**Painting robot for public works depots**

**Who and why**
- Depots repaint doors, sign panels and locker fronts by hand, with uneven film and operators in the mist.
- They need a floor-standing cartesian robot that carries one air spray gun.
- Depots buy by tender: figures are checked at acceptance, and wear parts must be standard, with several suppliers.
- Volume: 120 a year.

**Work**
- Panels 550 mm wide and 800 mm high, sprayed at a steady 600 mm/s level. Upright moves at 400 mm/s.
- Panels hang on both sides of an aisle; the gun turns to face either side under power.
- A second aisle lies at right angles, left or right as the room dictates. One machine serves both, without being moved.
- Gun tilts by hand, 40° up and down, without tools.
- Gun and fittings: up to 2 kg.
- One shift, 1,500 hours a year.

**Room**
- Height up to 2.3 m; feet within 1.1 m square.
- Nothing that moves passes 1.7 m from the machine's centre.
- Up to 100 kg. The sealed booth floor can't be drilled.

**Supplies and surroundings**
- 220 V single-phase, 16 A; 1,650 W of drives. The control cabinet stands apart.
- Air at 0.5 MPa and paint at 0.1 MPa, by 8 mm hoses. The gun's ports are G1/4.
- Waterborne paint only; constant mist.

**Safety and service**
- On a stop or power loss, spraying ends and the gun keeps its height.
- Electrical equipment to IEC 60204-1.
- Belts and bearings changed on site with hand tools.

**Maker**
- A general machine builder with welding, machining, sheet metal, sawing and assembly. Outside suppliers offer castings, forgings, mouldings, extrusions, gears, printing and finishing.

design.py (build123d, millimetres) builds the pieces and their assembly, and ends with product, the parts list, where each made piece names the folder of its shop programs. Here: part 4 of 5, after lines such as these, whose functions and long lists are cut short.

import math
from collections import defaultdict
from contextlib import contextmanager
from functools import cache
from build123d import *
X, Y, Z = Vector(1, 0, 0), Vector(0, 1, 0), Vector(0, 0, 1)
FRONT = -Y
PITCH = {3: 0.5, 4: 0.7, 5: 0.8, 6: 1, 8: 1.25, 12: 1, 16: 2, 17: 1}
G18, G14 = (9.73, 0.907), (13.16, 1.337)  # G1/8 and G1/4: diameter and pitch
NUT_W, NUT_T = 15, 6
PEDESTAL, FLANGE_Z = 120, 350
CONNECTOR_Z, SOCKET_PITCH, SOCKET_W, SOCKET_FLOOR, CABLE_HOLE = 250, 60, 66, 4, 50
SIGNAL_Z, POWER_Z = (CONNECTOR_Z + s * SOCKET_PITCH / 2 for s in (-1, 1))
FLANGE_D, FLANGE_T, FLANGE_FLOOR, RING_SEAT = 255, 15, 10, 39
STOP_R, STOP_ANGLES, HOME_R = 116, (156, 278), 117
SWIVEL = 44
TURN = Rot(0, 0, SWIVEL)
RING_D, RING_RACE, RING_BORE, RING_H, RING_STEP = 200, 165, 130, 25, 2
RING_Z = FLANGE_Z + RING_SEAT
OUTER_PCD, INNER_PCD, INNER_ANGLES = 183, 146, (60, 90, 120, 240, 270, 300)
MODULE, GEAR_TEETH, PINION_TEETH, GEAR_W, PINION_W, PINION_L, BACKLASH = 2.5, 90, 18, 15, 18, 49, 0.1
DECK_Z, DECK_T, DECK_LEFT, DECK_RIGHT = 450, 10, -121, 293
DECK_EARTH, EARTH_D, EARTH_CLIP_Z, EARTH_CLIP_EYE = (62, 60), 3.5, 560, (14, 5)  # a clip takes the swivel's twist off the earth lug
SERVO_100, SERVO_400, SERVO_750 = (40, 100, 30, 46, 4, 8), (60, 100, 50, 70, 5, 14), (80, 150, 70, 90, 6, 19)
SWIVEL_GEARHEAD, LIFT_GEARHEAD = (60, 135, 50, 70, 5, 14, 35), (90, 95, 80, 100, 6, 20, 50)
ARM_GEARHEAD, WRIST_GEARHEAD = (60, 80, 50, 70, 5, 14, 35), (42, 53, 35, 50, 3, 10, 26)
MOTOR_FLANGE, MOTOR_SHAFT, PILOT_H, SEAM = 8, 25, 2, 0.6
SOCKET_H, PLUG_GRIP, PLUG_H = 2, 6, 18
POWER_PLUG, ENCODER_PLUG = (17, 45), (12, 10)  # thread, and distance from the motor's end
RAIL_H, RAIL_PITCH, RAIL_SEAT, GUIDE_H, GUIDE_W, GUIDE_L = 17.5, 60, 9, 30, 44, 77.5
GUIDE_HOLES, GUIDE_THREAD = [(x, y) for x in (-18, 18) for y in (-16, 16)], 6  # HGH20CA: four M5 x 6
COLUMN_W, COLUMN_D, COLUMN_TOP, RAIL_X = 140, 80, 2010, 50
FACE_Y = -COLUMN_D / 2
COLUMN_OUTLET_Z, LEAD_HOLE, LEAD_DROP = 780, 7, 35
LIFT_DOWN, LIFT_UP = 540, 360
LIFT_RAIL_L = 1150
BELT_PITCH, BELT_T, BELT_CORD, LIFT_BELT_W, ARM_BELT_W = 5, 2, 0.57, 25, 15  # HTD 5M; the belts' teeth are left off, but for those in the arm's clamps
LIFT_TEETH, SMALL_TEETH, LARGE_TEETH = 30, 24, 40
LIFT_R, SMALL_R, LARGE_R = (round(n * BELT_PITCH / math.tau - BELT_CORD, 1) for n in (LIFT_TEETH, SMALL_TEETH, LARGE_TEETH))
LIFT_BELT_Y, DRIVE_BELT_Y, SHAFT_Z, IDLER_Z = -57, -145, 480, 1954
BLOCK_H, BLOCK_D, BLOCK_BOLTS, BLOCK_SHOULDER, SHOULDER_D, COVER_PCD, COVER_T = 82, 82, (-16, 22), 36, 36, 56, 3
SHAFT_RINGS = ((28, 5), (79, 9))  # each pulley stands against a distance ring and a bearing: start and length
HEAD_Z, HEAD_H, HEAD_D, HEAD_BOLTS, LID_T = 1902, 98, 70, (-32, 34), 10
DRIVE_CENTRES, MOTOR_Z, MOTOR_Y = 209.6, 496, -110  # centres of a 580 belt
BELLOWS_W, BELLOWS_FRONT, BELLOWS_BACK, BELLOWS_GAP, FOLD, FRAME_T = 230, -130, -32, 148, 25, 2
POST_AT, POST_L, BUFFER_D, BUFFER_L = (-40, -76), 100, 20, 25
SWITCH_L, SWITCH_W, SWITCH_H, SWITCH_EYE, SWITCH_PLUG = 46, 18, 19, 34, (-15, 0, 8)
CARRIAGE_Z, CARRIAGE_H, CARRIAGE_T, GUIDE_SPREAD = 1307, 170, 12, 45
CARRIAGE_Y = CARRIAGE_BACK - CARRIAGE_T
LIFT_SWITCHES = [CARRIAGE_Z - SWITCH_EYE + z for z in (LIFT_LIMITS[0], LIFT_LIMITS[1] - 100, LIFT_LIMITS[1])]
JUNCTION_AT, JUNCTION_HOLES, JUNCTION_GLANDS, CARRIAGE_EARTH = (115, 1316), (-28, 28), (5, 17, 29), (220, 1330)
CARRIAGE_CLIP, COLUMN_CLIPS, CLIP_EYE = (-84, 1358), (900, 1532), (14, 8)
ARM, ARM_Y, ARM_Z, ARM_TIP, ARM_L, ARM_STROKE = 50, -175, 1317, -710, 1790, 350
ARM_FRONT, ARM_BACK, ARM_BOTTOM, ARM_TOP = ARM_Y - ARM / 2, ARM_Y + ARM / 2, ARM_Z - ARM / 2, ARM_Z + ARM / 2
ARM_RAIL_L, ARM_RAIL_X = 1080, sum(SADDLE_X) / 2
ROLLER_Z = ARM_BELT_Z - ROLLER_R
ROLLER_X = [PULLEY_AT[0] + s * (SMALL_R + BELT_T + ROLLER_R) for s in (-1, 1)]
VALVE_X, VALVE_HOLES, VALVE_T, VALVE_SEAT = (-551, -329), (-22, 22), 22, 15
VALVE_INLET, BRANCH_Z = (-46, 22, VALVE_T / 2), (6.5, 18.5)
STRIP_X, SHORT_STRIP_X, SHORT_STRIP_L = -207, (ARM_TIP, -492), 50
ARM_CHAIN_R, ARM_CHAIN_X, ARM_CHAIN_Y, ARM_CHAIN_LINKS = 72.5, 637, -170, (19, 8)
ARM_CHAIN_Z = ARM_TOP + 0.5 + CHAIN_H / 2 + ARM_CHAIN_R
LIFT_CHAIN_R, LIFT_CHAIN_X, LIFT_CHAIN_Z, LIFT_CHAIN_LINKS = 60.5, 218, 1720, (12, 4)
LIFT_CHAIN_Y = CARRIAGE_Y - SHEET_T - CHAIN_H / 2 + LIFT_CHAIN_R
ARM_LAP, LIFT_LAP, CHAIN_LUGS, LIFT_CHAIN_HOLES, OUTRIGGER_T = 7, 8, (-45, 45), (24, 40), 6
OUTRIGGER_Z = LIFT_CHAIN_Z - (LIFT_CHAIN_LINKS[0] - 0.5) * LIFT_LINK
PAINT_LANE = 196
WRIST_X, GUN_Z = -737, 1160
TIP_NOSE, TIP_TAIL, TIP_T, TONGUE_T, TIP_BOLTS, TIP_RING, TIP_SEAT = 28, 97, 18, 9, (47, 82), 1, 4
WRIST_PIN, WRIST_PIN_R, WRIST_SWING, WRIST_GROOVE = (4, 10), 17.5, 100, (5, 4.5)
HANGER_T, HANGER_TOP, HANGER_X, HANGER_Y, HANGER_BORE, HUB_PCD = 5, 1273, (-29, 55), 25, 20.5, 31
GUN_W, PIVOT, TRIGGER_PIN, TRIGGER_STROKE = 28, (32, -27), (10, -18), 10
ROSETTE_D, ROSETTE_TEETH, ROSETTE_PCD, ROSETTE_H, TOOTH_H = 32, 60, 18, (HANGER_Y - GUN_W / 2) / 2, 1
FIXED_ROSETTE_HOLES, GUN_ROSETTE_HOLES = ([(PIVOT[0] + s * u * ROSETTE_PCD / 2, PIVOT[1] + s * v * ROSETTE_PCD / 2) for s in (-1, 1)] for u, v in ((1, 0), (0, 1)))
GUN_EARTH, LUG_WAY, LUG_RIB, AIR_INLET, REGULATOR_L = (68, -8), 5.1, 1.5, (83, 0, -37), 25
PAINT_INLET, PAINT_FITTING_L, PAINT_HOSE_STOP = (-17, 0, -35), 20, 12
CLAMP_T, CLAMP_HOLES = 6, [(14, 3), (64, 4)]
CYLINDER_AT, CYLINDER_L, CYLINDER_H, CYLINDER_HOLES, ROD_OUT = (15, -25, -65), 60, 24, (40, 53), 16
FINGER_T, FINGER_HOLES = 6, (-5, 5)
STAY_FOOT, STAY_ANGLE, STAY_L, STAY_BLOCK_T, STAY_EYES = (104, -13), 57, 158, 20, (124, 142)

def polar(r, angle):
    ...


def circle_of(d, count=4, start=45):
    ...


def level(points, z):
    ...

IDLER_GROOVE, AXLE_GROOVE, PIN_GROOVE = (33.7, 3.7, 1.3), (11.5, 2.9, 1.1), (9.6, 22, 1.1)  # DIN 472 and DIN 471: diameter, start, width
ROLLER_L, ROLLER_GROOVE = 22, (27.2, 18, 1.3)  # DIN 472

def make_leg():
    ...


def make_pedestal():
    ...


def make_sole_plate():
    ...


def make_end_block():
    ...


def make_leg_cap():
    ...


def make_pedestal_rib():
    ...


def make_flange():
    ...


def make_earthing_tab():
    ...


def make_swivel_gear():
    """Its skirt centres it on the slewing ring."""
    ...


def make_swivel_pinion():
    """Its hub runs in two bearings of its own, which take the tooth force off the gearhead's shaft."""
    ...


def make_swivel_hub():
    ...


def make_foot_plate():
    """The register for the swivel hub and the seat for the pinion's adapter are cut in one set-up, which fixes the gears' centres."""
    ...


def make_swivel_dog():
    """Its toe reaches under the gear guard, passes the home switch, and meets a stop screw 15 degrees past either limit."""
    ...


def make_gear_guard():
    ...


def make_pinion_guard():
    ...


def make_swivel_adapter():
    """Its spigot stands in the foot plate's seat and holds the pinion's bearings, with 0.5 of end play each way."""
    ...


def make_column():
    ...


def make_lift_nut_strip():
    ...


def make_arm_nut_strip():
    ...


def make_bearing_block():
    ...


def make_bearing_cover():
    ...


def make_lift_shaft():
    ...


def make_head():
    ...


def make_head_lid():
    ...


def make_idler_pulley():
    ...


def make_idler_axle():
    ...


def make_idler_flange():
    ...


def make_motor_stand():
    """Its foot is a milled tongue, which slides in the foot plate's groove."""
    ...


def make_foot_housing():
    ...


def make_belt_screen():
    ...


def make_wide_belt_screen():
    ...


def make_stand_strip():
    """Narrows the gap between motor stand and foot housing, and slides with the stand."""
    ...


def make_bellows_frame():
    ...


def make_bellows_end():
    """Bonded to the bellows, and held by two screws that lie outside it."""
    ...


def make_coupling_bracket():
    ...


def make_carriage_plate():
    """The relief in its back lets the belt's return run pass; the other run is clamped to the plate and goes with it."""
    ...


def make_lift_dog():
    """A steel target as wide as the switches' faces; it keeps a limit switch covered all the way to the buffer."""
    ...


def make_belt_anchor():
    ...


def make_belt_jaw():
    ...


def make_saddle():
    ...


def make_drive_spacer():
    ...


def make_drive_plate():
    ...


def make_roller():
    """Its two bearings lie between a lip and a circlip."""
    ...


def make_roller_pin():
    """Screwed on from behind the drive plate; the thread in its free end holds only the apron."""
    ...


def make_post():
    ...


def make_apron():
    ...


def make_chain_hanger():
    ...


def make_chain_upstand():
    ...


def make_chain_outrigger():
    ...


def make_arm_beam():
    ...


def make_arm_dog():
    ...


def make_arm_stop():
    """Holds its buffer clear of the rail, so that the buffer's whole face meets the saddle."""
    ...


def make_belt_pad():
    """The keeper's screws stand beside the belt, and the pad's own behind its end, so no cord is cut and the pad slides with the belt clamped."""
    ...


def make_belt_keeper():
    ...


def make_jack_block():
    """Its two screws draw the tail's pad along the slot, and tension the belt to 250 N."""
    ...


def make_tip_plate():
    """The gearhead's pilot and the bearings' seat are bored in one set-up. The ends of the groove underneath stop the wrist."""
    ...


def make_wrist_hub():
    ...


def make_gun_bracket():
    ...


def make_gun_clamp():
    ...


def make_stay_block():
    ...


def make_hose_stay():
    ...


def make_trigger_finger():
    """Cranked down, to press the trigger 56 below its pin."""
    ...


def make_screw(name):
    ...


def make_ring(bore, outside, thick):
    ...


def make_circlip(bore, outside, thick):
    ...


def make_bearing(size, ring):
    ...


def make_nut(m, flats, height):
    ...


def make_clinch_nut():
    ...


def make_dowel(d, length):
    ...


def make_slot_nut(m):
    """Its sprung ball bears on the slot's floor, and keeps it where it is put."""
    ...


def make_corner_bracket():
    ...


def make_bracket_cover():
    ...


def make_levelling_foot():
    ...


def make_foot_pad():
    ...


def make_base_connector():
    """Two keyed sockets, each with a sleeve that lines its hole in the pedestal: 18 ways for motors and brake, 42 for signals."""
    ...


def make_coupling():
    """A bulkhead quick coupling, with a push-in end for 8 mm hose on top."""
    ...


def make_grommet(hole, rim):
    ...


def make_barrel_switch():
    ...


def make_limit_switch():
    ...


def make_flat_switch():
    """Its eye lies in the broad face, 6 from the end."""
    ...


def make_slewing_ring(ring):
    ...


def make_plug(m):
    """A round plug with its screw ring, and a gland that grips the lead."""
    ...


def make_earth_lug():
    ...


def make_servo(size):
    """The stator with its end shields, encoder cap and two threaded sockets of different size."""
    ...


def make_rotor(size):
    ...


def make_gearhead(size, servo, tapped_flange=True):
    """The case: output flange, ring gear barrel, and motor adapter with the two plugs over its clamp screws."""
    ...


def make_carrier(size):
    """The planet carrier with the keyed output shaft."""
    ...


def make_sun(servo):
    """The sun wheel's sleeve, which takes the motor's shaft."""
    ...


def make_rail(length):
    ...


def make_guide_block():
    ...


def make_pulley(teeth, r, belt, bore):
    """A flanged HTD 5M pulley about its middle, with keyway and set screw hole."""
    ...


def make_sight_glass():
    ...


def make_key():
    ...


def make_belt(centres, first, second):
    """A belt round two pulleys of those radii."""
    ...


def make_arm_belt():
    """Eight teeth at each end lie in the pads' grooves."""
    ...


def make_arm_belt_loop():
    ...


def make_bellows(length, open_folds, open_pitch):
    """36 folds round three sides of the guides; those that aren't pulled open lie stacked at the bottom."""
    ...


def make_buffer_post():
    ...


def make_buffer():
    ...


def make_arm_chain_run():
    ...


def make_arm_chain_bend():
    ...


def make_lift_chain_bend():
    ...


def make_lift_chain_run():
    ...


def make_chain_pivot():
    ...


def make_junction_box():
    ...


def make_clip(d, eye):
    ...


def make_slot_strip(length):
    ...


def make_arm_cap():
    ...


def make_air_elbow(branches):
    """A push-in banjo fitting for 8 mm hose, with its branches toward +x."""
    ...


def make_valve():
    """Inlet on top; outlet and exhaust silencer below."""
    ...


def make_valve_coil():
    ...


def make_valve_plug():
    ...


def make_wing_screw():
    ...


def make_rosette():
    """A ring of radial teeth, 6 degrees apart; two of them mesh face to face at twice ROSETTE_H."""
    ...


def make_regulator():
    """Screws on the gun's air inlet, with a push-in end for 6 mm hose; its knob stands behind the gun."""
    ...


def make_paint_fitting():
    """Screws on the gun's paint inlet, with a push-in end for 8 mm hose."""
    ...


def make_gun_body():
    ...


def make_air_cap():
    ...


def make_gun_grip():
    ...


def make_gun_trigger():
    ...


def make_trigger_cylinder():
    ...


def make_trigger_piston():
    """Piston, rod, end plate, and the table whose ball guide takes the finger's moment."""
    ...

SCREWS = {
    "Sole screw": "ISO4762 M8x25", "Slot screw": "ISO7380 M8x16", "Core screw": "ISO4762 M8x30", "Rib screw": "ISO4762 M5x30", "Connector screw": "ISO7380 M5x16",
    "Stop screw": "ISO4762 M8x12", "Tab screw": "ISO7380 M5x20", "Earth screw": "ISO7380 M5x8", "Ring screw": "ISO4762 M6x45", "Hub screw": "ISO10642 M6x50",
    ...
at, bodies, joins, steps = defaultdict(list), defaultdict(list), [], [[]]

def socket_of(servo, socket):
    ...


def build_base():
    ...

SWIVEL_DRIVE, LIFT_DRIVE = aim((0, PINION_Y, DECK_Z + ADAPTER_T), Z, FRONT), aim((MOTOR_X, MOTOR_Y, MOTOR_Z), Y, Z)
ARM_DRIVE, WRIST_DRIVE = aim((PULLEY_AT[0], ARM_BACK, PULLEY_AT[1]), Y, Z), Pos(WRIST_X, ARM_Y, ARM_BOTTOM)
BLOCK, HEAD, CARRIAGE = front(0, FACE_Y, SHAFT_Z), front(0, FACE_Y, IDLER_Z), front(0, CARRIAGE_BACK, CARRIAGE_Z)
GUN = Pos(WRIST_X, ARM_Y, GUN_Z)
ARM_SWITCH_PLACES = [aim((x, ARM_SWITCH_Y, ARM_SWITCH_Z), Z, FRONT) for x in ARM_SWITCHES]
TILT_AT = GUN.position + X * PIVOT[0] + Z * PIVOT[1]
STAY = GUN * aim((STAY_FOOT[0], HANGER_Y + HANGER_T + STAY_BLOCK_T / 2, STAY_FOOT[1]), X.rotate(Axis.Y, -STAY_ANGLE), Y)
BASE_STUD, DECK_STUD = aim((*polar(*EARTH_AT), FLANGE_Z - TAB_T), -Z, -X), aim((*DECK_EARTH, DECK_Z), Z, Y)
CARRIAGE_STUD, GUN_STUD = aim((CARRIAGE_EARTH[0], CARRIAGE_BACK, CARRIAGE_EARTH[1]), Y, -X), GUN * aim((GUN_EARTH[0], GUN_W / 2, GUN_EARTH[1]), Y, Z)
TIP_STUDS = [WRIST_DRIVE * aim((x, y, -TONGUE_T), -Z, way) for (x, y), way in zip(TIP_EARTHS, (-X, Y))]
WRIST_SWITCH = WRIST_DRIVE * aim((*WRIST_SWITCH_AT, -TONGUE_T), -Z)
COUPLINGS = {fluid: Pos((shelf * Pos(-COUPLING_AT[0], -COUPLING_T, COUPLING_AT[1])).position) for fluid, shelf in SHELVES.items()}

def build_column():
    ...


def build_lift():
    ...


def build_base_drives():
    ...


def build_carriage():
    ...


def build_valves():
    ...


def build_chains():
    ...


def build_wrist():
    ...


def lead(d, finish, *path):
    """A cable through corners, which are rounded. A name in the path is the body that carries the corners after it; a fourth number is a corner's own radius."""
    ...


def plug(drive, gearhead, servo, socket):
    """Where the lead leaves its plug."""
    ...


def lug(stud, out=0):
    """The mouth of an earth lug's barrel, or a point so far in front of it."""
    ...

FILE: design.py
def all_leads():
    black, green, clear = "black rubber", "green plastic", "#e6e4e0 plastic"
    rear_y, front_y, crown = LIFT_CHAIN_Y + LIFT_CHAIN_R, LIFT_CHAIN_Y - LIFT_CHAIN_R, LIFT_CHAIN_Z + LIFT_CHAIN_R
    upper, lower, apex = ARM_CHAIN_Z + ARM_CHAIN_R, ARM_CHAIN_Z - ARM_CHAIN_R, ARM_CHAIN_X + ARM_CHAIN_R
    gland_y, gland_top, gland_bottom = CARRIAGE_Y - 18, JUNCTION_AT[1] + 21, JUNCTION_AT[1] - 21
    switch_gland, valve_gland, trunk_gland = (JUNCTION_AT[0] + x for x in JUNCTION_GLANDS)
    eyes = [(STAY * Pos(0, 0, z)).position for z in STAY_EYES]

    def through_ring(socket, x, y):
        return ["base", (x, PEDESTAL / 2 + SOCKET_FLOOR, socket - y), (x, y, socket - y), (x, y, 345, 200), "column", (x, y, 560, 200)]

    def riser(socket, x, y, out=None):
        return [*through_ring(socket, x, y), (x, y, COLUMN_OUTLET_Z - y), (x, out or 79 - abs(y), COLUMN_OUTLET_Z - y)]

    def lift_chain(x, out=0):
        r = LIFT_CHAIN_R + out
        return [(x, rear_y + out, 1100), "carriage", (x, rear_y + out, crown + out, r), (x, front_y - out, crown + out, r)]

    def to_carriage(socket, x, y, lane, out=0):
        return [*riser(socket, x, y), (x, 79 + y, 850 - x, 60), (lane, 79 + y, 970 - x, 80), (lane, rear_y + out, 1050, 80), *lift_chain(lane, out)]

    def arm_chain(y, z):
        return [(68, y, z), (68, y, upper), (apex, y, upper, ARM_CHAIN_R), (apex, y, lower, ARM_CHAIN_R), "arm", (-380, y, lower)]

    leads = []
    for k, (d, end, socket) in enumerate(((7, POWER_PLUG, POWER_Z), (6, ENCODER_PLUG, SIGNAL_Z))):
        x, y, z = plug(SWIVEL_DRIVE, SWIVEL_GEARHEAD, SERVO_400, end)
        leads.append(lead(d, black, *riser(socket, -4.5 - 9 * k, 9, 60), (-4.5 - 9 * k, 60, z + 50), (x, 60 + 6 * k, z), (x, y, z)))
        x, y, z = plug(LIFT_DRIVE, LIFT_GEARHEAD, SERVO_750, end)
        leads.append(lead(d, black, *riser(socket, 13.5 - 9 * k, 9), (13.5 - 9 * k, 70, 605 - 10 * k), (x, y, 605 - 10 * k), (x, y, z)))
        x, y, z = plug(ARM_DRIVE, ARM_GEARHEAD, SERVO_400, end)
        leads.append(lead(d, black, *to_carriage(socket, 13.5, 9 * k - 9, 242, 8 * k - 4), (242, front_y + 4 - 8 * k, 1440 - 10 * k), (242, -40, 1440 - 10 * k), (x, -40, 1440 - 10 * k),
                          (x, y, 1350), (x, y, z)))
        x, y, z = plug(WRIST_DRIVE, WRIST_GEARHEAD, SERVO_100, end)
        lane, side = 221 + 8 * k, -168 - 8 * k
        sag = [(-590, y, 1346, 90), (-650, y, 1362, 60), (-683, y, z, 20)] if k == 0 else [(-585, y - 7, 1349, 90), (-630, y - 7, 1366, 60), (-678, y, z, 30)]
        leads.append(lead(5, black, *to_carriage(socket, 4.5, -9 * k, lane), (lane, front_y, 1448 - 8 * k), (160, front_y, 1448 - 8 * k), (160, side, 1448 - 8 * k),
                          *arm_chain(side, 1448 - 8 * k), (-535, side, lower, 90), *sag, (x, y, z)))
    leads.append(lead(6, black, *to_carriage(SIGNAL_Z, -4.5, -9, 213), (213, front_y, 1460), (trunk_gland, gland_y, 1400), (trunk_gland, gland_y, gland_top)))
    for k in range(3):
        x, z, y = (0, -5, 5)[k], LIFT_SWITCHES[k], FACE_Y - SWITCH_PLUG[2]
        leads.append(lead(3, black, *through_ring(SIGNAL_Z, x, -17), (x, -17, 600, 200), (x, -17, z - LEAD_DROP - 40), (0, -17, z - LEAD_DROP), (0, y, z - LEAD_DROP), (0, y, z + SWITCH_PLUG[0])))
        (x, y, z), gland = (ARM_SWITCH_PLACES[k] * Pos(SWITCH_PLUG)).position, JUNCTION_AT[0] + 14 * (k - 1)
        leads.append(lead(3, black, "carriage", (x, y, z), (x, y + 10, z), (x + 20, y + 10, z + 4 * k - 4), (gland, y + 10, z + 4 * k - 4), (gland, gland_y, z + 14), (gland, gland_y, gland_bottom)))
    x, y, z = (WRIST_SWITCH * Pos(32, 0, 4)).position
    leads.append(lead(3, black, "carriage", (switch_gland, gland_y, gland_top), (switch_gland, gland_y, 1468), (switch_gland, -146, 1468), *arm_chain(-146, 1468), (-615, -146, lower),
                      (-615, -146, z), (-630, y, z), (x, y, z)))
    side, gland_x = PEDESTAL / 2 + 12, SOCKET_W / 2 + 8
    leads.append(lead(3, black, "base", (HOME_R, 0, FLANGE_Z - 62), (HOME_R, 0, 262), (85, side, SIGNAL_Z), (gland_x, side, SIGNAL_Z)))
    x, y, z = lug(BASE_STUD)
    leads.append(lead(EARTH_D, green, "base", (-gland_x, side, POWER_Z), (-66, side, POWER_Z), (-66, side, z), (x, side, z), (x, y, z)))
    x, y, z = lug(DECK_STUD, 14)
    held = [(RAIL_X - EARTH_CLIP_EYE[0], EARTH_CLIP_EYE[1] - FACE_Y, EARTH_CLIP_Z + s * 20) for s in (1, -1)]
    leads.append(lead(EARTH_D, green, *riser(POWER_Z, -4.5, 0), (24, 79, 740), *held, (x, y, z), lug(DECK_STUD)))
    leads.append(lead(EARTH_D, green, *to_carriage(POWER_Z, -13.5, 0, 235, -10), (235, front_y + 10, 1425), (242, -60, 1415), lug(CARRIAGE_STUD, 40), lug(CARRIAGE_STUD)))
    leads.append(lead(EARTH_D, green, *to_carriage(POWER_Z, -13.5, -9, 225, 6), (225, front_y - 6, 1432), (166, front_y - 9, 1432), (166, -182, 1432), *arm_chain(-182, 1432), (-540, -182, lower),
                      (-605, -144, 1350), (-605, -144, 1279), lug(TIP_STUDS[1], 14), lug(TIP_STUDS[1])))
    leads.append(lead(2, clear, "arm", lug(TIP_STUDS[0]), lug(TIP_STUDS[0], 35), (-600, -90, 1240, 60), "wrist", (-560, -80, 1150, 60), "gun", lug(GUN_STUD, 50), lug(GUN_STUD)))
    first, second = VALVE_X
    coils = ([(-545, -152, lower), (first - 80, -227, lower), (first - 80, -227, ARM_Z + 9)], [(-542, -158, lower), (-542, -214, lower + 8), (-470, -227, ARM_Z + 6, 40), (second - 89, -227, ARM_Z)])
    for k, tail in enumerate(coils):
        x, side = valve_gland - 2 + 4 * k, tail[0][1]
        leads.append(lead(3, black, "carriage", (x, gland_y, gland_top), (x, gland_y, 1462), (x, side, 1462), *arm_chain(side, 1462), *tail))
    inlet_x, inlet_y, (lower_branch, upper_branch) = VALVE_INLET[0] + 8, ARM_FRONT - VALVE_INLET[2], (ARM_Z + VALVE_INLET[1] + z for z in BRANCH_Z)
    x, y, z = COUPLINGS["Air"].position
    leads.append(lead(8, clear, "column", (x, y, z + 4), (x, y, 790, 60), (205, y, 900, 80), (205, rear_y, 1050, 80), *lift_chain(205), (205, front_y, 1457), (150, front_y, 1457),
                      (150, -190, 1457), *arm_chain(-190, 1457), (-530, -190, lower), (-560, inlet_y, upper_branch), (first + inlet_x, inlet_y, upper_branch)))
    leads.append(lead(8, clear, "arm", (first + inlet_x, inlet_y, lower_branch), (second + inlet_x - 16, inlet_y, lower_branch)))
    # Both air hoses slide in the stay's eyes; their loops, and the paint hose's, give the slack for the whole of arm and wrist.
    port_z = ARM_Z - 27
    leads.append(lead(4, clear, "arm", (first - 34, -216, port_z), (eyes[0].X, -216, port_z), "wrist", (eyes[0].X, -200, eyes[0].Z), (eyes[0].X, -108, eyes[0].Z), (-500, -30, 1156, 100),
                      (-462, -30, 1076, 40), (-594, ARM_Y + CYLINDER_AT[1], GUN_Z + CYLINDER_AT[2], 100),
                      "gun", (WRIST_X + CYLINDER_AT[0] + CYLINDER_L, ARM_Y + CYLINDER_AT[1], GUN_Z + CYLINDER_AT[2])))
    leads.append(lead(6, clear, "arm", (second - 46, -216, port_z), (-490, -216, port_z, 60), "wrist", (eyes[1].X, -205, eyes[1].Z), (eyes[1].X, -100, eyes[1].Z), (-520, -100, 1137, 200),
                      (-390, -68, 990, 30), (-458, -152, 1005, 30), (-572, ARM_Y, GUN_Z + AIR_INLET[2], 100), "gun", (WRIST_X + AIR_INLET[0] + REGULATOR_L, ARM_Y, GUN_Z + AIR_INLET[2])))
    clip_x, clip_y, loop_z = CLIP_EYE[0] - RAIL_X, CLIP_EYE[1] - FACE_Y, COLUMN_CLIPS[1] + CLIP_EYE[0]
    (x, y, z), eye_y, eye_z = COUPLINGS["Paint"].position, CARRIAGE_Y - CLIP_EYE[1], CARRIAGE_CLIP[1] + CLIP_EYE[0]
    back = clip_y + OUTRIGGER_T
    down = [(PAINT_LANE, back, OUTRIGGER_Z + 90, 100), (PAINT_LANE, back, OUTRIGGER_Z - 40, 100), (PAINT_LANE, back + 10, 1050), (PAINT_LANE, rear_y - 9, 1050)]
    leads.append(lead(8, clear, "column", (x, y, z + 4), (x, y, 630, 100), (clip_x, clip_y, 740, 100), (clip_x, clip_y, 940, 100), (-192, 52, 1302, 300), (-208, 52, 1455, 200),
                      (-135, clip_y, loop_z, 130), (20, clip_y, loop_z, 50), *down, *lift_chain(PAINT_LANE, -9), (PAINT_LANE, front_y + 9, 1466),
                      (131, eye_y - 3, 1430), (131, eye_y, eye_z), (-150, eye_y, eye_z, 40), (-175, eye_y, 1292, 100),
                      "arm", (-273, 110, 1027, 150), (-334, 110, 927, 100), "gun", (-668, -100, 975, 150), (WRIST_X - 17, ARM_Y, 1050, 100), (WRIST_X - 17, ARM_Y, GUN_Z + PAINT_INLET[2] - PAINT_HOSE_STOP)))
    return leads


def joint(name, kind, carrier, moves, point, way, **more):
    return {"name": name, "type": kind, "on": carrier, "moves": moves, "at": list((TURN * Pos(point)).position), "axis": list(way.rotate(Axis.Z, SWIVEL)), **more}


def tapped(m, points, way, depth, male=False):
    d, pitch = m if m in (G18, G14) else (m, PITCH[m])
    return [{"male": male, "d": d, "pitch": pitch, "from": list(p), "to": list(Vector(p) + way * depth)} for p in points]


def bought(name, material, finish, grams, **more):
    return {"bought": name, "material": material, "finish": finish, "grams": grams, **more}


def drive_pieces(axis, motor, servo, motor_grams, reducer, gearhead, reducer_grams):
    holes = tapped(servo[4], level(circle_of(servo[3]), gearhead[1]), -Z, 11)
    if axis != "Swivel":
        holes += tapped(gearhead[4], level(circle_of(gearhead[3]), 0), Z, MOTOR_FLANGE)
    sockets = [thread for socket in (POWER_PLUG, ENCODER_PLUG) for thread in tapped(socket[0], [socket_of(servo, socket).position], X, PLUG_GRIP, male=True)]
    sun_grams = 3 * servo[5]
    end = {"threads": tapped(4, [(0, 0, -gearhead[6])], Z, 12)} if axis in ("Swivel", "Wrist") else {}
    return {f"{axis} motor": bought(motor, "aluminium", "#1d1f23 paint", 0.8 * motor_grams, threads=sockets), f"{axis} rotor": bought(motor, "steel", "steel", 0.2 * motor_grams),
            f"{axis} gearhead": bought(reducer, "steel", "stainless steel", 0.7 * reducer_grams, threads=holes),
            f"{axis} gearhead carrier": bought(reducer, "steel", "steel", 0.3 * reducer_grams - sun_grams, **end), f"{axis} gearhead sun": bought(reducer, "steel", "steel", sun_grams)}


MADE = {
    ("aluminium 6063-T6", "aluminium"): ["Leg", "Pedestal", "Column", "Arm beam", "Drive spacer", "Post"],
    ("aluminium 6061-T6", "aluminium"): [
        "Sole plate", "End block", "Pedestal rib", "Flange", "Earthing tab", "Swivel hub", "Foot plate", "Swivel adapter", "Bearing block", "Bearing cover", "Head", "Head lid", "Idler pulley",
        "Idler flange", "Motor stand", "Carriage plate", "Belt anchor", "Belt jaw", "Saddle", "Drive plate", "Roller", "Chain outrigger", "Arm stop", "Belt pad", "Tip plate", "Gun clamp",
        "Stay block", "Swivel dog", "Jack block"],
    ("aluminium 6061-T6", "#1d1f23 paint"): ["Hose stay"],
    ("aluminium 7075-T6", "aluminium"): ["Lift nut strip", "Arm nut strip"],
    ("aluminium 5052-H32", "aluminium"): ["Leg cap", "Belt screen", "Wide belt screen", "Stand strip", "Bellows frame", "Bellows end", "Coupling bracket", "Apron", "Chain upstand", "Gun bracket"],
    ("aluminium 5052-H32", "#1d1f23 paint"): ["Chain hanger", "Belt keeper", "Trigger finger"],
    ("stainless steel 304", "stainless steel"): ["Foot housing"],
    ("stainless steel 303", "stainless steel"): ["Wrist hub", "Roller pin"],
    ("steel C45", "zinc steel"): ["Swivel gear", "Swivel pinion", "Lift shaft", "Idler axle"],
    ("mild steel S235", "zinc steel"): ["Lift dog", "Arm dog"],
    ("PA12", "black plastic"): ["Pinion guard", "Gear guard"],
}
ORIGIN = [(0, 0, 0)]
SLEWING_RING, FOOT, GUN_UNIT = "sealed four-point slewing ring bearing 130 x 200 x 27", "levelling foot M16 x 180, plate 100", "air spray gun, pressure feed, nozzle 1.0"
ARM_CHAIN, LIFT_CHAIN, ARM_BELT = "drag chain 25 x 57, R 72, with end brackets", "drag chain 25 x 57, R 60, with end brackets", "open toothed belt HTD 5M-15, glass cord"
VALVE, CYLINDER = "3/2 solenoid valve G1/8, normally shut, 24 V 3 W", "air slide cylinder 16 x 10 with ball-guided table, 2.5 N m, air pulls, spring extends"
BOUGHT = {
    **{name: {"bought": size, "finish": "zinc steel"} for name, size in SCREWS.items()},
    **{name: {"bought": SCREWS[name], "finish": "blackened steel"} for name in ("Stop screw", "Block screw", "Idler flange screw", "Post screw", "Swivel gearhead screw", "Lift gearhead screw", "Guide screw", "Keeper screw")},
    **{f"{name} bearing {ring} ring": {"bought": f"BEARING {size}"} for name, size in (("Shaft", 6004), ("Pinion", 6005), ("Idler", 6201), ("Roller", 6000), ("Wrist", 6803)) for ring in ("inner", "outer")},
    **drive_pieces("Swivel", "AC servo motor 220 V 400 W with encoder, swivel", SERVO_400, 1200, "planetary gearbox 60, 40:1", SWIVEL_GEARHEAD, 1400),
    **drive_pieces("Lift", "AC servo motor 220 V 750 W with encoder and 24 V brake", SERVO_750, 3100, "planetary gearbox 90, 3:1", LIFT_GEARHEAD, 2500),
    **drive_pieces("Arm", "AC servo motor 220 V 400 W with encoder, arm", SERVO_400, 1200, "planetary gearbox 60, 3:1", ARM_GEARHEAD, 900),
    **drive_pieces("Wrist", "AC servo motor 220 V 100 W with encoder", SERVO_100, 500, "planetary gearbox 42, 10:1", WRIST_GEARHEAD, 350),
    **{f"Slot nut M{m}": bought(f"slot 8 nut M{m} with spring ball", "steel", "zinc steel", 9, threads=tapped(m, ORIGIN, -Z, NUT_T)) for m in (5, 8)},
    "Foot nut": {"bought": "ISO4032 M16"}, "Lock nut": {"bought": "ISO4032 M16", "finish": "blackened steel"},
    "Washer": {"bought": "ISO7089 M6"}, "Jack nut": {"bought": "ISO4032 M6"}, "Coupling nut": {"bought": "ISO4035 M12x1"}, "Clinch nut": {"bought": "CLINCH M4"},
    "Wrist stop pin": {"bought": "ISO2338 {}x{}".format(*WRIST_PIN)},
    "Tilt washer": bought("conical locking washer DIN 6796 8, pressed flat", "spring steel", "zinc steel", 3),
    "Shaft washer": bought("shaft end washer 4.3 x 20 x 2.5", "steel", "zinc steel", 6),
    "Short distance ring": bought("distance ring 20 x 26 x 5", "steel", "steel", 8), "Long distance ring": bought("distance ring 20 x 26 x 9", "steel", "steel", 15),
    "Wrist distance ring": bought("distance ring 22 x 26 x 1", "steel", "steel", 1), "Pinion distance ring": bought("distance ring 42 x 47 x 4", "steel", "steel", 11),
    "Rosette": bought("serrated locking plate 32, 60 teeth, hardened", "steel", "blackened steel", 28),
    "Earth lock washer": bought("serrated lock washer DIN 6798 A 5.3", "spring steel", "zinc steel", 0.3),
    "Earth lug": bought("ring cable lug M5, 2.5 mm2", "copper", "copper", 1.5),
    "Motor plug": bought("keyed servo power plug M17, 7 poles, 250 V 15 A, IP67", "PBT-GF30", "black plastic", 12, threads=tapped(POWER_PLUG[0], ORIGIN, Z, PLUG_GRIP)),
    "Encoder plug": bought("keyed encoder plug M12, 8 poles, IP67", "PBT-GF30", "black plastic", 7, threads=tapped(ENCODER_PLUG[0], ORIGIN, Z, PLUG_GRIP)),
    "Bore circlip": bought("circlip DIN 472 32", "spring steel", "blackened steel", 3, flexible=True),
    "Axle circlip": bought("circlip DIN 471 12", "spring steel", "blackened steel", 1, flexible=True),
    "Roller circlip": bought("circlip DIN 471 10", "spring steel", "blackened steel", 0.4, flexible=True),
    "Roller bore circlip": bought("circlip DIN 472 26", "spring steel", "blackened steel", 1.6, flexible=True),
    "Key": bought("parallel key DIN 6885 A 6 x 6 x 20", "steel", "steel", 5),
    "Corner bracket": bought("die-cast corner bracket 30 x 30, slot 8", "aluminium", "aluminium", 24),
    "Bracket cover": bought("cover cap for corner bracket 30 x 30", "PA6", "#c9cbcc plastic", 3),
    "Levelling foot": bought(FOOT, "steel", "chrome", 520, threads=tapped(16, [(0, 0, 38)], Z, 172, male=True)),
    "Foot pad": bought(FOOT, "rubber", "#9a7b5c rubber", 70),
    "Base connector": bought("supply socket, IP65: 18 poles and earth 220 V 16 A, and apart from them 42 poles 24 V 4 A", "aluminium", "grey paint", 380),
    **{f"{fluid} coupling": bought(f"self-sealing bulkhead quick coupling M12 x 1 for 8 mm hose, {kind}", material, finish, 45, threads=tapped(12, ORIGIN, Z, 12, male=True))
       for fluid, kind, material, finish in (("Paint", "for paint, PTFE seals", "stainless steel", "stainless steel"), ("Air", "for air", "brass", "chrome"))},
    "Air regulator": bought("miniature air regulator G1/4, 0.05 to 0.5 MPa", "aluminium", "aluminium", 25, threads=tapped(G14, ORIGIN, Z, 10)),
    "Paint fitting": bought("push-in fitting G1/4 female for 8 mm hose, for paint", "stainless steel", "stainless steel", 22, threads=tapped(G14, ORIGIN, Z, 10)),
    "Grommet": bought("cable grommet 50", "rubber", "black rubber", 4), "Lead grommet": bought("cable grommet 7", "rubber", "black rubber", 0.2),
    "Home switch": bought("inductive proximity sensor M12, 4 mm on all metals, 24 V", "brass", "chrome", 40, threads=tapped(12, ORIGIN, -Z, FLANGE_T + 2, male=True)),
    "Limit switch": bought("inductive proximity sensor, block type, shielded, 5 mm, M8 plug, 24 V", "PBT-GF30", "black plastic", 30),
    "Wrist switch": bought("inductive proximity sensor, flat type, 3 mm on all metals, 24 V", "PBT-GF30", "black plastic", 8),
    "Slewing ring outer": bought(SLEWING_RING, "steel", "steel", 1750),
    "Slewing ring inner": bought(SLEWING_RING, "steel", "steel", 1450, threads=tapped(6, level([polar(INNER_PCD / 2, a) for a in INNER_ANGLES], RING_STEP), Z, RING_H)),
    "Lift rail": bought(f"linear guide rail HGR20 x {LIFT_RAIL_L}", "steel", "steel", 2.21 * LIFT_RAIL_L),
    "Arm rail": bought(f"linear guide rail HGR20 x {ARM_RAIL_L}", "steel", "steel", 2.21 * ARM_RAIL_L),
    "Guide block": bought("linear ball guide block HGH20CA, sealed", "steel", "steel", 300, threads=tapped(5, level(GUIDE_HOLES, GUIDE_H), -Z, GUIDE_THREAD)),
    "Lift pulley": bought("timing pulley HTD 30-5M-25, bore 20", "aluminium", "aluminium", 95, threads=tapped(5, [(-10, 0, 0)], -X, LIFT_R - 10)),
    "Drive pulley": bought("timing pulley HTD 24-5M-25, bore 20", "steel", "blackened steel", 140, threads=tapped(5, [(-10, 0, 0)], -X, SMALL_R - 10)),
    "Shaft pulley": bought("timing pulley HTD 40-5M-25, bore 20", "aluminium", "aluminium", 205, threads=tapped(5, [(-10, 0, 0)], -X, LARGE_R - 10)),
    "Arm pulley": bought("timing pulley HTD 24-5M-15, bore 14", "aluminium", "aluminium", 40, threads=tapped(5, [(-7, 0, 0)], -X, SMALL_R - 7)),
    "Lift belt": bought("open toothed belt HTD 5M-25, steel cord", "TPU", "black rubber", 370),
    "Drive belt": bought("endless toothed belt HTD 580-5M-25, steel cord, 1,200 N", "TPU", "black rubber", 70),
    "Arm belt": bought(ARM_BELT, "rubber", "black rubber", 100), "Arm belt loop": bought(ARM_BELT, "rubber", "black rubber", 12),
    "Column bellows lower": bought("folded way cover of coated fabric, 36 folds, lower", "fabric", "#141518 rubber", 550),
    "Column bellows upper": bought("folded way cover of coated fabric, 36 folds, upper", "fabric", "#141518 rubber", 550),
    "Sight glass": bought("toughened sight glass 80 x 3", "glass", "clear", 38),
    "Buffer post": bought(f"hexagon spacer M6 x {POST_L}", "steel", "zinc steel", 66, threads=tapped(6, ORIGIN, -Z, 10, male=True) + tapped(6, [(0, 0, POST_L)], -Z, 13)),
    "Buffer": bought("rubber buffer 20 x 25 with M6 stud", "rubber", "black rubber", 16, threads=tapped(6, ORIGIN, -Z, 10, male=True)),
    "Arm chain run": bought(ARM_CHAIN, "PA6-GF30", "#191b1e plastic", 520), "Arm chain bend": bought(ARM_CHAIN, "PA6-GF30", "#191b1e plastic", 360),
    "Chain pivot": bought(ARM_CHAIN, "acetal (POM)", "#e6d23c plastic", 0.2),
    "Lift chain run": bought(LIFT_CHAIN, "PA6-GF30", "#191b1e plastic", 135), "Lift chain bend": bought(LIFT_CHAIN, "PA6-GF30", "#191b1e plastic", 450),
    "Junction box": bought("passive sensor distribution box, 24 V 4 A", "PBT-GF30", "black plastic", 80),
    "Hose clip": bought("hose clip 9, screw-on", "PA6", "black plastic", 2), "Cable clip": bought("cable clamp 3.5, screw-on", "PA6", "black plastic", 1),
    "Slot strip": bought("slot 8 cover strip, long", "PVC", "#1646c8 plastic", 28, flexible=True),
    "Short slot strip": bought("slot 8 cover strip, short", "PVC", "#1646c8 plastic", 1, flexible=True),
    "Arm cap": bought("profile end cap 50 x 50", "PA6", "black plastic", 10),
    "Air elbow": bought("push-in banjo fitting G1/8, 8 mm", "PBT-GF30", "grey plastic", 4, threads=tapped(G18, ORIGIN, -Z, 5.5, male=True)),
    "Double air elbow": bought("double push-in banjo fitting G1/8, 8 mm", "PBT-GF30", "black plastic", 6, threads=tapped(G18, ORIGIN, -Z, 5.5, male=True)),
    "Valve": bought(VALVE, "aluminium", "aluminium", 190, threads=tapped(G18, [VALVE_INLET], -Y, 7)),
    "Valve coil": bought(VALVE, "PA6", "black plastic", 80), "Valve plug": bought(VALVE, "PC", "white plastic", 5),
    "Lip seal": bought("shaft seal 20 x 26 x 4", "rubber FKM", "black rubber", 2),
    "Wing screw": bought("wing screw DIN 316 M8 x 70 with locking patch", "steel", "zinc steel", 44, threads=tapped(8, ORIGIN, -Z, 70, male=True)),
    "Gun body": bought(GUN_UNIT, "aluminium", "#b4d6e0 paint", 330, threads=tapped(4, [(x, -GUN_W / 2, z) for x, z in CLAMP_HOLES], Y, 9) + tapped(G14, [AIR_INLET], X, 9, male=True) + tapped(G14, [PAINT_INLET], -Z, 9, male=True)
                       + tapped(3, [(x, GUN_W / 2, z) for x, z in GUN_ROSETTE_HOLES], -Y, 13) + tapped(5, [(GUN_EARTH[0], GUN_W / 2, GUN_EARTH[1])], -Y, 9)),
    "Gun grip": bought(GUN_UNIT, "PA6-GF30", "#1d1f23 plastic", 110), "Air cap": bought(GUN_UNIT, "aluminium", "black paint", 35),
    "Gun trigger": bought(GUN_UNIT, "PA6-GF30", "#1d1f23 plastic", 25),
    "Trigger cylinder": bought(CYLINDER, "aluminium", "#1d1f23 paint", 70),
    "Trigger piston": bought(CYLINDER, "stainless steel", "stainless steel", 45, threads=tapped(3, [(-ROD_OUT, y, 0) for y in FINGER_HOLES], X, 5.5)),
}

if __name__ == "__main__":
    for build in (build_base, build_column, build_lift, build_base_drives, build_carriage, build_chains, build_valves, build_wrist):
        build()

    assembly = Compound(children=[
        at["Column bellows lower"][0] * make_bellows(CARRIAGE_Z - CARRIAGE_H / 2 - DECK_Z - BLOCK_H - 4 * FRAME_T, 15, 36),  # Column bellows lower-1
        at["Column bellows upper"][0] * make_bellows(HEAD_Z - CARRIAGE_Z - CARRIAGE_H / 2 - 4 * FRAME_T, 9, 42),  # Column bellows upper-1
        at["Pedestal"][0] * make_pedestal(),  # Pedestal-1
        at["Sole plate"][0] * make_sole_plate(),  # Sole plate-1
        *[place * make_leg() for place in at["Leg"]],  # Leg
        *[place * make_slot_nut(8) for place in at["Slot nut M8"]],  # Slot nut M8
        *[place * make_corner_bracket() for place in at["Corner bracket"]],  # Corner bracket
        *[place * make_bracket_cover() for place in at["Bracket cover"]],  # Bracket cover
        *[place * make_end_block() for place in at["End block"]],  # End block
        *[place * make_leg_cap() for place in at["Leg cap"]],  # Leg cap
        *[place * make_levelling_foot() for place in at["Levelling foot"]],  # Levelling foot
        *[place * make_foot_pad() for place in at["Foot pad"]],  # Foot pad
        *[place * make_nut(16, 24, 14.8) for place in at["Foot nut"]],  # Foot nut
        *[place * make_nut(16, 24, 14.8) for place in at["Lock nut"]],  # Lock nut
        *[place * make_slot_nut(5) for place in at["Slot nut M5"]],  # Slot nut M5
        *[place * make_pedestal_rib() for place in at["Pedestal rib"]],  # Pedestal rib
        at["Base connector"][0] * make_base_connector(),  # Base connector-1
        at["Flange"][0] * make_flange(),  # Flange-1
        at["Earthing tab"][0] * make_earthing_tab(),  # Earthing tab-1
        *[place * make_ring(5.3, 10, 0.6) for place in at["Earth lock washer"]],  # Earth lock washer
        *[place * make_earth_lug() for place in at["Earth lug"]],  # Earth lug
        at["Home switch"][0] * make_barrel_switch(),  # Home switch-1
        at["Slewing ring outer"][0] * make_slewing_ring("outer"),  # Slewing ring outer-1
        at["Slewing ring inner"][0] * make_slewing_ring("inner"),  # Slewing ring inner-1
        at["Swivel gear"][0] * make_swivel_gear(),  # Swivel gear-1
        at["Swivel hub"][0] * make_swivel_hub(),  # Swivel hub-1
        at["Column"][0] * make_column(),  # Column-1
        at["Foot plate"][0] * make_foot_plate(),  # Foot plate-1
        *[place * make_lift_nut_strip() for place in at["Lift nut strip"]],  # Lift nut strip
        at["Grommet"][0] * make_grommet(CABLE_HOLE, 3),  # Grommet-1
        *[place * make_grommet(LEAD_HOLE, 0.5) for place in at["Lead grommet"]],  # Lead grommet
        at["Gear guard"][0] * make_gear_guard(),  # Gear guard-1
        at["Swivel dog"][0] * make_swivel_dog(),  # Swivel dog-1
        *[place * make_coupling_bracket() for place in at["Coupling bracket"]],  # Coupling bracket
        at["Paint coupling"][0] * make_coupling(),  # Paint coupling-1
        at["Air coupling"][0] * make_coupling(),  # Air coupling-1
        *[place * make_nut(12, 18, 6) for place in at["Coupling nut"]],  # Coupling nut
        *[place * make_rail(LIFT_RAIL_L) for place in at["Lift rail"]],  # Lift rail
        *[place * make_limit_switch() for place in at["Limit switch"]],  # Limit switch
        *[place * make_guide_block() for place in at["Guide block"]],  # Guide block
        at["Bearing block"][0] * make_bearing_block(),  # Bearing block-1
        at["Lift shaft"][0] * make_lift_shaft(),  # Lift shaft-1
        *[place * make_bearing("6004", "inner") for place in at["Shaft bearing inner ring"]],  # Shaft bearing inner ring
        *[place * make_bearing("6004", "outer") for place in at["Shaft bearing outer ring"]],  # Shaft bearing outer ring
        at["Bearing cover"][0] * make_bearing_cover(),  # Bearing cover-1
        at["Short distance ring"][0] * make_ring(20.1, 26, SHAFT_RINGS[0][1]),  # Short distance ring-1
        at["Long distance ring"][0] * make_ring(20.1, 26, SHAFT_RINGS[1][1]),  # Long distance ring-1
        *[place * make_key() for place in at["Key"]],  # Key
        at["Lift pulley"][0] * make_pulley(LIFT_TEETH, LIFT_R, LIFT_BELT_W, 20),  # Lift pulley-1
        at["Shaft pulley"][0] * make_pulley(LARGE_TEETH, LARGE_R, LIFT_BELT_W, 20),  # Shaft pulley-1
        at["Drive pulley"][0] * make_pulley(SMALL_TEETH, SMALL_R, LIFT_BELT_W, 20),  # Drive pulley-1
        at["Belt screen"][0] * make_belt_screen(),  # Belt screen-1
        at["Wide belt screen"][0] * make_wide_belt_screen(),  # Wide belt screen-1
        at["Stand strip"][0] * make_stand_strip(),  # Stand strip-1
        at["Head"][0] * make_head(),  # Head-1
        at["Idler pulley"][0] * make_idler_pulley(),  # Idler pulley-1
        *[place * make_bearing("6201", "inner") for place in at["Idler bearing inner ring"]],  # Idler bearing inner ring
        *[place * make_bearing("6201", "outer") for place in at["Idler bearing outer ring"]],  # Idler bearing outer ring
        at["Bore circlip"][0] * make_circlip(28, IDLER_GROOVE[0], 1.2),  # Bore circlip-1
        at["Idler axle"][0] * make_idler_axle(),  # Idler axle-1
        at["Axle circlip"][0] * make_circlip(AXLE_GROOVE[0], 16, 1),  # Axle circlip-1
        at["Idler flange"][0] * make_idler_flange(),  # Idler flange-1
        at["Head lid"][0] * make_head_lid(),  # Head lid-1
        at["Lift belt"][0] * make_belt(IDLER_Z - SHAFT_Z, LIFT_R, LIFT_R),  # Lift belt-1
        at["Carriage plate"][0] * make_carriage_plate(),  # Carriage plate-1
        at["Lift dog"][0] * make_lift_dog(),  # Lift dog-1
        at["Belt anchor"][0] * make_belt_anchor(),  # Belt anchor-1
        at["Belt jaw"][0] * make_belt_jaw(),  # Belt jaw-1
        *[place * make_bellows_frame() for place in at["Bellows frame"]],  # Bellows frame
        *[place * make_clinch_nut() for place in at["Clinch nut"]],  # Clinch nut
        *[place * make_bellows_end() for place in at["Bellows end"]],  # Bellows end
        *[place * make_buffer_post() for place in at["Buffer post"]],  # Buffer post
        *[place * make_buffer() for place in at["Buffer"]],  # Buffer
        at["Swivel adapter"][0] * make_swivel_adapter(),  # Swivel adapter-1
        at["Swivel gearhead"][0] * make_gearhead(SWIVEL_GEARHEAD, SERVO_400, tapped_flange=False),  # Swivel gearhead-1
        at["Swivel gearhead carrier"][0] * make_carrier(SWIVEL_GEARHEAD),  # Swivel gearhead carrier-1
        at["Swivel gearhead sun"][0] * make_sun(SERVO_400),  # Swivel gearhead sun-1
        at["Swivel pinion"][0] * make_swivel_pinion(),  # Swivel pinion-1
        *[place * make_bearing("6005", "inner") for place in at["Pinion bearing inner ring"]],  # Pinion bearing inner ring
        *[place * make_bearing("6005", "outer") for place in at["Pinion bearing outer ring"]],  # Pinion bearing outer ring
        at["Pinion distance ring"][0] * make_ring(42, 46.9, 4),  # Pinion distance ring-1
        at["Pinion guard"][0] * make_pinion_guard(),  # Pinion guard-1
        at["Swivel motor"][0] * make_servo(SERVO_400),  # Swivel motor-1
        at["Swivel rotor"][0] * make_rotor(SERVO_400),  # Swivel rotor-1
        *[place * make_plug(POWER_PLUG[0]) for place in at["Motor plug"]],  # Motor plug
        *[place * make_plug(ENCODER_PLUG[0]) for place in at["Encoder plug"]],  # Encoder plug
        at["Motor stand"][0] * make_motor_stand(),  # Motor stand-1
        at["Lift gearhead"][0] * make_gearhead(LIFT_GEARHEAD, SERVO_750),  # Lift gearhead-1
        at["Lift gearhead carrier"][0] * make_carrier(LIFT_GEARHEAD),  # Lift gearhead carrier-1
        at["Lift gearhead sun"][0] * make_sun(SERVO_750),  # Lift gearhead sun-1
        at["Lift motor"][0] * make_servo(SERVO_750),  # Lift motor-1
        at["Lift rotor"][0] * make_rotor(SERVO_750),  # Lift rotor-1
        *[place * make_ring(6.4, 12, 1.6) for place in at["Washer"]],  # Washer
        at["Jack nut"][0] * make_nut(6, 10, 5.2),  # Jack nut-1
        at["Drive belt"][0] * make_belt(DRIVE_CENTRES, LARGE_R, SMALL_R),  # Drive belt-1
        at["Foot housing"][0] * make_foot_housing(),  # Foot housing-1
        at["Sight glass"][0] * make_sight_glass(),  # Sight glass-1
        at["Junction box"][0] * make_junction_box(),  # Junction box-1
        *[place * make_clip(9, CLIP_EYE) for place in at["Hose clip"]],  # Hose clip
        at["Cable clip"][0] * make_clip(EARTH_D, EARTH_CLIP_EYE),  # Cable clip-1
        *[place * make_saddle() for place in at["Saddle"]],  # Saddle
        at["Drive spacer"][0] * make_drive_spacer(),  # Drive spacer-1
        at["Drive plate"][0] * make_drive_plate(),  # Drive plate-1
        at["Arm gearhead"][0] * make_gearhead(ARM_GEARHEAD, SERVO_400),  # Arm gearhead-1
        at["Arm gearhead carrier"][0] * make_carrier(ARM_GEARHEAD),  # Arm gearhead carrier-1
        at["Arm gearhead sun"][0] * make_sun(SERVO_400),  # Arm gearhead sun-1
        at["Arm pulley"][0] * make_pulley(SMALL_TEETH, SMALL_R, ARM_BELT_W, 14),  # Arm pulley-1
        at["Arm motor"][0] * make_servo(SERVO_400),  # Arm motor-1
        at["Arm rotor"][0] * make_rotor(SERVO_400),  # Arm rotor-1
        *[place * make_roller() for place in at["Roller"]],  # Roller
        *[place * make_bearing("6000", "inner") for place in at["Roller bearing inner ring"]],  # Roller bearing inner ring
        *[place * make_bearing("6000", "outer") for place in at["Roller bearing outer ring"]],  # Roller bearing outer ring
        *[place * make_roller_pin() for place in at["Roller pin"]],  # Roller pin
        *[place * make_circlip(PIN_GROOVE[0], 13.5, 1) for place in at["Roller circlip"]],  # Roller circlip
        *[place * make_circlip(22, ROLLER_GROOVE[0], 1.2) for place in at["Roller bore circlip"]],  # Roller bore circlip
        at["Chain hanger"][0] * make_chain_hanger(),  # Chain hanger-1
        *[place * make_post() for place in at["Post"]],  # Post
        at["Chain upstand"][0] * make_chain_upstand(),  # Chain upstand-1
        at["Arm beam"][0] * make_arm_beam(),  # Arm beam-1
        at["Arm nut strip"][0] * make_arm_nut_strip(),  # Arm nut strip-1
        at["Arm rail"][0] * make_rail(ARM_RAIL_L),  # Arm rail-1
        *[place * make_arm_dog() for place in at["Arm dog"]],  # Arm dog
        *[place * make_arm_stop() for place in at["Arm stop"]],  # Arm stop
        *[place * make_belt_pad() for place in at["Belt pad"]],  # Belt pad
        at["Arm belt"][0] * make_arm_belt(),  # Arm belt-1
        at["Arm belt loop"][0] * make_arm_belt_loop(),  # Arm belt loop-1
        *[place * make_belt_keeper() for place in at["Belt keeper"]],  # Belt keeper
        at["Jack block"][0] * make_jack_block(),  # Jack block-1
        *[place * make_arm_cap() for place in at["Arm cap"]],  # Arm cap
        at["Slot strip"][0] * make_slot_strip(ARM_TIP + ARM_L - STRIP_X),  # Slot strip-1
        *[place * make_slot_strip(SHORT_STRIP_L) for place in at["Short slot strip"]],  # Short slot strip
        at["Apron"][0] * make_apron(),  # Apron-1
        at["Chain outrigger"][0] * make_chain_outrigger(),  # Chain outrigger-1
        at["Lift chain run"][0] * make_lift_chain_run(),  # Lift chain run-1
        at["Lift chain bend"][0] * make_lift_chain_bend(),  # Lift chain bend-1
        at["Arm chain run"][0] * make_arm_chain_run(),  # Arm chain run-1
        at["Arm chain bend"][0] * make_arm_chain_bend(),  # Arm chain bend-1
        *[place * make_chain_pivot() for place in at["Chain pivot"]],  # Chain pivot
        *[place * make_valve() for place in at["Valve"]],  # Valve
        *[place * make_valve_coil() for place in at["Valve coil"]],  # Valve coil
        *[place * make_valve_plug() for place in at["Valve plug"]],  # Valve plug
        at["Double air elbow"][0] * make_air_elbow(2),  # Double air elbow-1
        at["Air elbow"][0] * make_air_elbow(1),  # Air elbow-1

        at["Tip plate"][0] * make_tip_plate(),  # Tip plate-1
        *[place * make_bearing("6803", "inner") for place in at["Wrist bearing inner ring"]],  # Wrist bearing inner ring
        *[place * make_bearing("6803", "outer") for place in at["Wrist bearing outer ring"]],  # Wrist bearing outer ring
        at["Lip seal"][0] * make_ring(19.4, 26.2, 4),  # Lip seal-1
        at["Wrist distance ring"][0] * make_ring(22, 25.9, TIP_RING),  # Wrist distance ring-1
        at["Wrist switch"][0] * make_flat_switch(),  # Wrist switch-1
        at["Wrist gearhead"][0] * make_gearhead(WRIST_GEARHEAD, SERVO_100),  # Wrist gearhead-1
        at["Wrist gearhead carrier"][0] * make_carrier(WRIST_GEARHEAD),  # Wrist gearhead carrier-1
        at["Wrist gearhead sun"][0] * make_sun(SERVO_100),  # Wrist gearhead sun-1
        at["Wrist motor"][0] * make_servo(SERVO_100),  # Wrist motor-1
        at["Wrist rotor"][0] * make_rotor(SERVO_100),  # Wrist rotor-1
        at["Gun bracket"][0] * make_gun_bracket(),  # Gun bracket-1
        at["Wrist hub"][0] * make_wrist_hub(),  # Wrist hub-1
        at["Wrist stop pin"][0] * make_dowel(*WRIST_PIN),  # Wrist stop pin-1
        at["Stay block"][0] * make_stay_block(),  # Stay block-1
        at["Hose stay"][0] * make_hose_stay(),  # Hose stay-1
        *[place * make_ring(4.3, 20, 2.5) for place in at["Shaft washer"]],  # Shaft washer
        *[place * make_rosette() for place in at["Rosette"]],  # Rosette
        at["Gun body"][0] * make_gun_body(),  # Gun body-1
        at["Gun grip"][0] * make_gun_grip(),  # Gun grip-1
        at["Air cap"][0] * make_air_cap(),  # Air cap-1
        at["Air regulator"][0] * make_regulator(),  # Air regulator-1
        at["Paint fitting"][0] * make_paint_fitting(),  # Paint fitting-1
        at["Gun trigger"][0] * make_gun_trigger(),  # Gun trigger-1
        at["Gun clamp"][0] * make_gun_clamp(),  # Gun clamp-1
        at["Trigger cylinder"][0] * make_trigger_cylinder(),  # Trigger cylinder-1
        at["Trigger piston"][0] * make_trigger_piston(),  # Trigger piston-1
        at["Trigger finger"][0] * make_trigger_finger(),  # Trigger finger-1
        at["Tilt washer"][0] * make_ring(8.4, 18, 2),  # Tilt washer-1
        at["Wing screw"][0] * make_wing_screw(),  # Wing screw-1
        *[place * make_screw(SCREWS["Sole screw"]) for place in at["Sole screw"]],  # Sole screw
        *[place * make_screw(SCREWS["Slot screw"]) for place in at["Slot screw"]],  # Slot screw
        *[place * make_screw(SCREWS["Core screw"]) for place in at["Core screw"]],  # Core screw
        *[place * make_screw(SCREWS["Rib screw"]) for place in at["Rib screw"]],  # Rib screw
        *[place * make_screw(SCREWS["Connector screw"]) for place in at["Connector screw"]],  # Connector screw
        *[place * make_screw(SCREWS["Stop screw"]) for place in at["Stop screw"]],  # Stop screw
        *[place * make_screw(SCREWS["Tab screw"]) for place in at["Tab screw"]],  # Tab screw
        *[place * make_screw(SCREWS["Earth screw"]) for place in at["Earth screw"]],  # Earth screw
        *[place * make_screw(SCREWS["Ring screw"]) for place in at["Ring screw"]],  # Ring screw
        *[place * make_screw(SCREWS["Hub screw"]) for place in at["Hub screw"]],  # Hub screw
        *[place * make_screw(SCREWS["Dog screw"]) for place in at["Dog screw"]],  # Dog screw
        *[place * make_screw(SCREWS["Rail screw"]) for place in at["Rail screw"]],  # Rail screw
        *[place * make_screw(SCREWS["Switch screw"]) for place in at["Switch screw"]],  # Switch screw
        *[place * make_screw(SCREWS["Cover screw"]) for place in at["Cover screw"]],  # Cover screw
        *[place * make_screw(SCREWS["Set screw"]) for place in at["Set screw"]],  # Set screw
        *[place * make_screw(SCREWS["Block screw"]) for place in at["Block screw"]],  # Block screw
        *[place * make_screw(SCREWS["Idler flange screw"]) for place in at["Idler flange screw"]],  # Idler flange screw
        *[place * make_screw(SCREWS["Lid screw"]) for place in at["Lid screw"]],  # Lid screw
        *[place * make_screw(SCREWS["Tension screw"]) for place in at["Tension screw"]],  # Tension screw
        *[place * make_screw(SCREWS["Anchor screw"]) for place in at["Anchor screw"]],  # Anchor screw
        *[place * make_screw(SCREWS["Lift dog screw"]) for place in at["Lift dog screw"]],  # Lift dog screw
        *[place * make_screw(SCREWS["Guide screw"]) for place in at["Guide screw"]],  # Guide screw
        *[place * make_screw(SCREWS["Jaw screw"]) for place in at["Jaw screw"]],  # Jaw screw
        *[place * make_screw(SCREWS["Swivel gearhead screw"]) for place in at["Swivel gearhead screw"]],  # Swivel gearhead screw
        *[place * make_screw(SCREWS["Adapter screw"]) for place in at["Adapter screw"]],  # Adapter screw
        *[place * make_screw(SCREWS["Clamp screw"]) for place in at["Clamp screw"]],  # Clamp screw
        *[place * make_screw(SCREWS["Motor screw M5"]) for place in at["Motor screw M5"]],  # Motor screw M5
        *[place * make_screw(SCREWS["Lift gearhead screw"]) for place in at["Lift gearhead screw"]],  # Lift gearhead screw
        *[place * make_screw(SCREWS["Motor screw M6"]) for place in at["Motor screw M6"]],  # Motor screw M6
        *[place * make_screw(SCREWS["Stand screw"]) for place in at["Stand screw"]],  # Stand screw
        at["Jack bolt"][0] * make_screw(SCREWS["Jack bolt"]),  # Jack bolt-1
        *[place * make_screw(SCREWS["Clip screw"]) for place in at["Clip screw"]],  # Clip screw
        *[place * make_screw(SCREWS["Arm guide screw"]) for place in at["Arm guide screw"]],  # Arm guide screw
        *[place * make_screw(SCREWS["Saddle screw"]) for place in at["Saddle screw"]],  # Saddle screw
        *[place * make_screw(SCREWS["Arm gearhead screw"]) for place in at["Arm gearhead screw"]],  # Arm gearhead screw
        *[place * make_screw(SCREWS["Spacer screw"]) for place in at["Spacer screw"]],  # Spacer screw
        *[place * make_screw(SCREWS["Roller screw"]) for place in at["Roller screw"]],  # Roller screw
        *[place * make_screw(SCREWS["Upstand screw"]) for place in at["Upstand screw"]],  # Upstand screw
        *[place * make_screw(SCREWS["Arm dog screw"]) for place in at["Arm dog screw"]],  # Arm dog screw
        *[place * make_screw(SCREWS["Keeper screw"]) for place in at["Keeper screw"]],  # Keeper screw
        *[place * make_screw(SCREWS["Jack screw"]) for place in at["Jack screw"]],  # Jack screw
        *[place * make_screw(SCREWS["Post screw"]) for place in at["Post screw"]],  # Post screw
        *[place * make_screw(SCREWS["Chain screw"]) for place in at["Chain screw"]],  # Chain screw
        *[place * make_screw(SCREWS["Valve screw"]) for place in at["Valve screw"]],  # Valve screw
        *[place * make_screw(SCREWS["Wrist gearhead screw"]) for place in at["Wrist gearhead screw"]],  # Wrist gearhead screw
        *[place * make_screw(SCREWS["Wrist switch screw"]) for place in at["Wrist switch screw"]],  # Wrist switch screw
        *[place * make_screw(SCREWS["Motor screw M4"]) for place in at["Motor screw M4"]],  # Motor screw M4
        *[place * make_screw(SCREWS["Tip screw"]) for place in at["Tip screw"]],  # Tip screw
        *[place * make_screw(SCREWS["Bracket screw"]) for place in at["Bracket screw"]],  # Bracket screw
        *[place * make_screw(SCREWS["Shaft screw"]) for place in at["Shaft screw"]],  # Shaft screw
        *[place * make_screw(SCREWS["Rosette screw"]) for place in at["Rosette screw"]],  # Rosette screw
        *[place * make_screw(SCREWS["Finger screw"]) for place in at["Finger screw"]],  # Finger screw
        *[place * make_screw(SCREWS["Cylinder screw"]) for place in at["Cylinder screw"]],  # Cylinder screw
    ])

    product = {
        "name": "XY spray painting machine",
        "yearly": 120,
        "pieces": {**{name: {"folder": name.lower().replace(" ", "_"), "material": material, "finish": finish} for (material, finish), names in MADE.items() for name in names}, **BOUGHT},
        "bodies": dict(bodies),
        # Every screw but the wing screw and those that carry earth goes in with removable thread locker, which isn't listed
        "joins": joins,
        "joints": [
            joint("swivel", "hinge", "base", "column", (0, 0, RING_Z + RING_H / 2), Z, range=[-90, 90]),
            joint("lift", "slide", "column", "carriage", (0, FACE_Y - RAIL_H / 2, CARRIAGE_Z), Z, range=[-LIFT_DOWN, LIFT_UP]),
            joint("arm", "slide", "carriage", "arm", (ARM_RAIL_X, ARM_BACK + RAIL_H / 2, ARM_Z), -X, range=[-ARM_STROKE, ARM_STROKE]),
            joint("wrist", "hinge", "arm", "wrist", WRIST_DRIVE.position - Z * 8, Z, range=[-90, 90]),
            joint("tilt clamp", "screw", "wrist", "wing screw", TILT_AT + Y * (HANGER_Y + HANGER_T + STAY_BLOCK_T / 2), FRONT, pitch=PITCH[8], range=[0, 15 * 360], comes_out=True),
            joint("gun tilt", "turn-slide", "wrist", "gun", TILT_AT, FRONT, range={"slide": [0, TOOTH_H], "turn": [-51, 130]}, after={"tilt clamp": 360, "gun tilt.slide": TOOTH_H},
                  holds_by=["Rosette-1", "Rosette-2"]),
            joint("trigger stroke", "slide", "gun", "piston", GUN.position + CYLINDER_AT, X, range=[0, TRIGGER_STROKE]),
            joint("trigger", "hinge", "gun", "trigger", GUN.position + X * TRIGGER_PIN[0] + Z * TRIGGER_PIN[1], FRONT, range=[0, 8.5]),
            joint("swivel output", "hinge", "column", "swivel output", SWIVEL_DRIVE.position, Z),
            joint("swivel rotor", "hinge", "column", "swivel rotor", SWIVEL_DRIVE.position, Z),
            joint("lift shaft", "hinge", "column", "lift shaft", BLOCK.position, FRONT),
            joint("lift idler", "hinge", "column", "lift idler", HEAD.position, FRONT),
            joint("lift output", "hinge", "column", "lift output", LIFT_DRIVE.position, FRONT),
            joint("lift rotor", "hinge", "column", "lift rotor", LIFT_DRIVE.position, FRONT),
            joint("front roller", "hinge", "carriage", "front roller", (ROLLER_X[0], ARM_Y, ROLLER_Z), FRONT),
            joint("rear roller", "hinge", "carriage", "rear roller", (ROLLER_X[1], ARM_Y, ROLLER_Z), FRONT),
            joint("arm output", "hinge", "carriage", "arm output", ARM_DRIVE.position, FRONT),
            joint("arm rotor", "hinge", "carriage", "arm rotor", ARM_DRIVE.position, FRONT),
            joint("wrist rotor", "hinge", "arm", "wrist rotor", WRIST_DRIVE.position, Z),
        ],
        "couples": [
            {"follows": "swivel output", "drive": "swivel", "ratio": GEAR_TEETH / PINION_TEETH, "between": ["Swivel pinion-1", "Swivel gear-1"], "planet": True},
            {"follows": "lift shaft", "drive": "lift", "ratio": 360 / (LIFT_TEETH * BELT_PITCH), "between": ["Lift pulley-1", "Belt jaw-1"], "belt": "Lift belt-1"},
            {"follows": "lift idler", "drive": "lift shaft", "between": ["Idler pulley-1", "Lift pulley-1"], "belt": "Lift belt-1"},
            {"follows": "lift output", "drive": "lift shaft", "between": ["Drive pulley-1", "Shaft pulley-1"], "belt": "Drive belt-1"},
            {"follows": "front roller", "drive": "arm", "between": ["Roller-1", "Arm belt-1"], "friction": True},
            {"follows": "rear roller", "drive": "arm", "between": ["Roller-2", "Arm belt-1"], "friction": True},
            {"follows": "arm output", "drive": "arm", "ratio": -360 / (SMALL_TEETH * BELT_PITCH), "between": ["Arm pulley-1", "Belt pad-1"], "belt": "Arm belt loop-1"},
            *[{"follows": f"{axis.lower()} rotor", "drive": drive, "ratio": ratio, "between": [f"{axis} gearhead sun-1", f"{axis} gearhead carrier-1"], "unit": True}
              for axis, drive, ratio in (("Swivel", "swivel output", 40), ("Lift", "lift output", 3), ("Arm", "arm output", 3), ("Wrist", "wrist", 10))],
        ],
        "followers": [{"joint": "trigger", "between": ["Gun trigger-1", "Trigger finger-1"], "toward": -1}],
        "slings": [["Column bellows lower-1", "column", "carriage"], ["Column bellows upper-1", "column", "carriage"]],
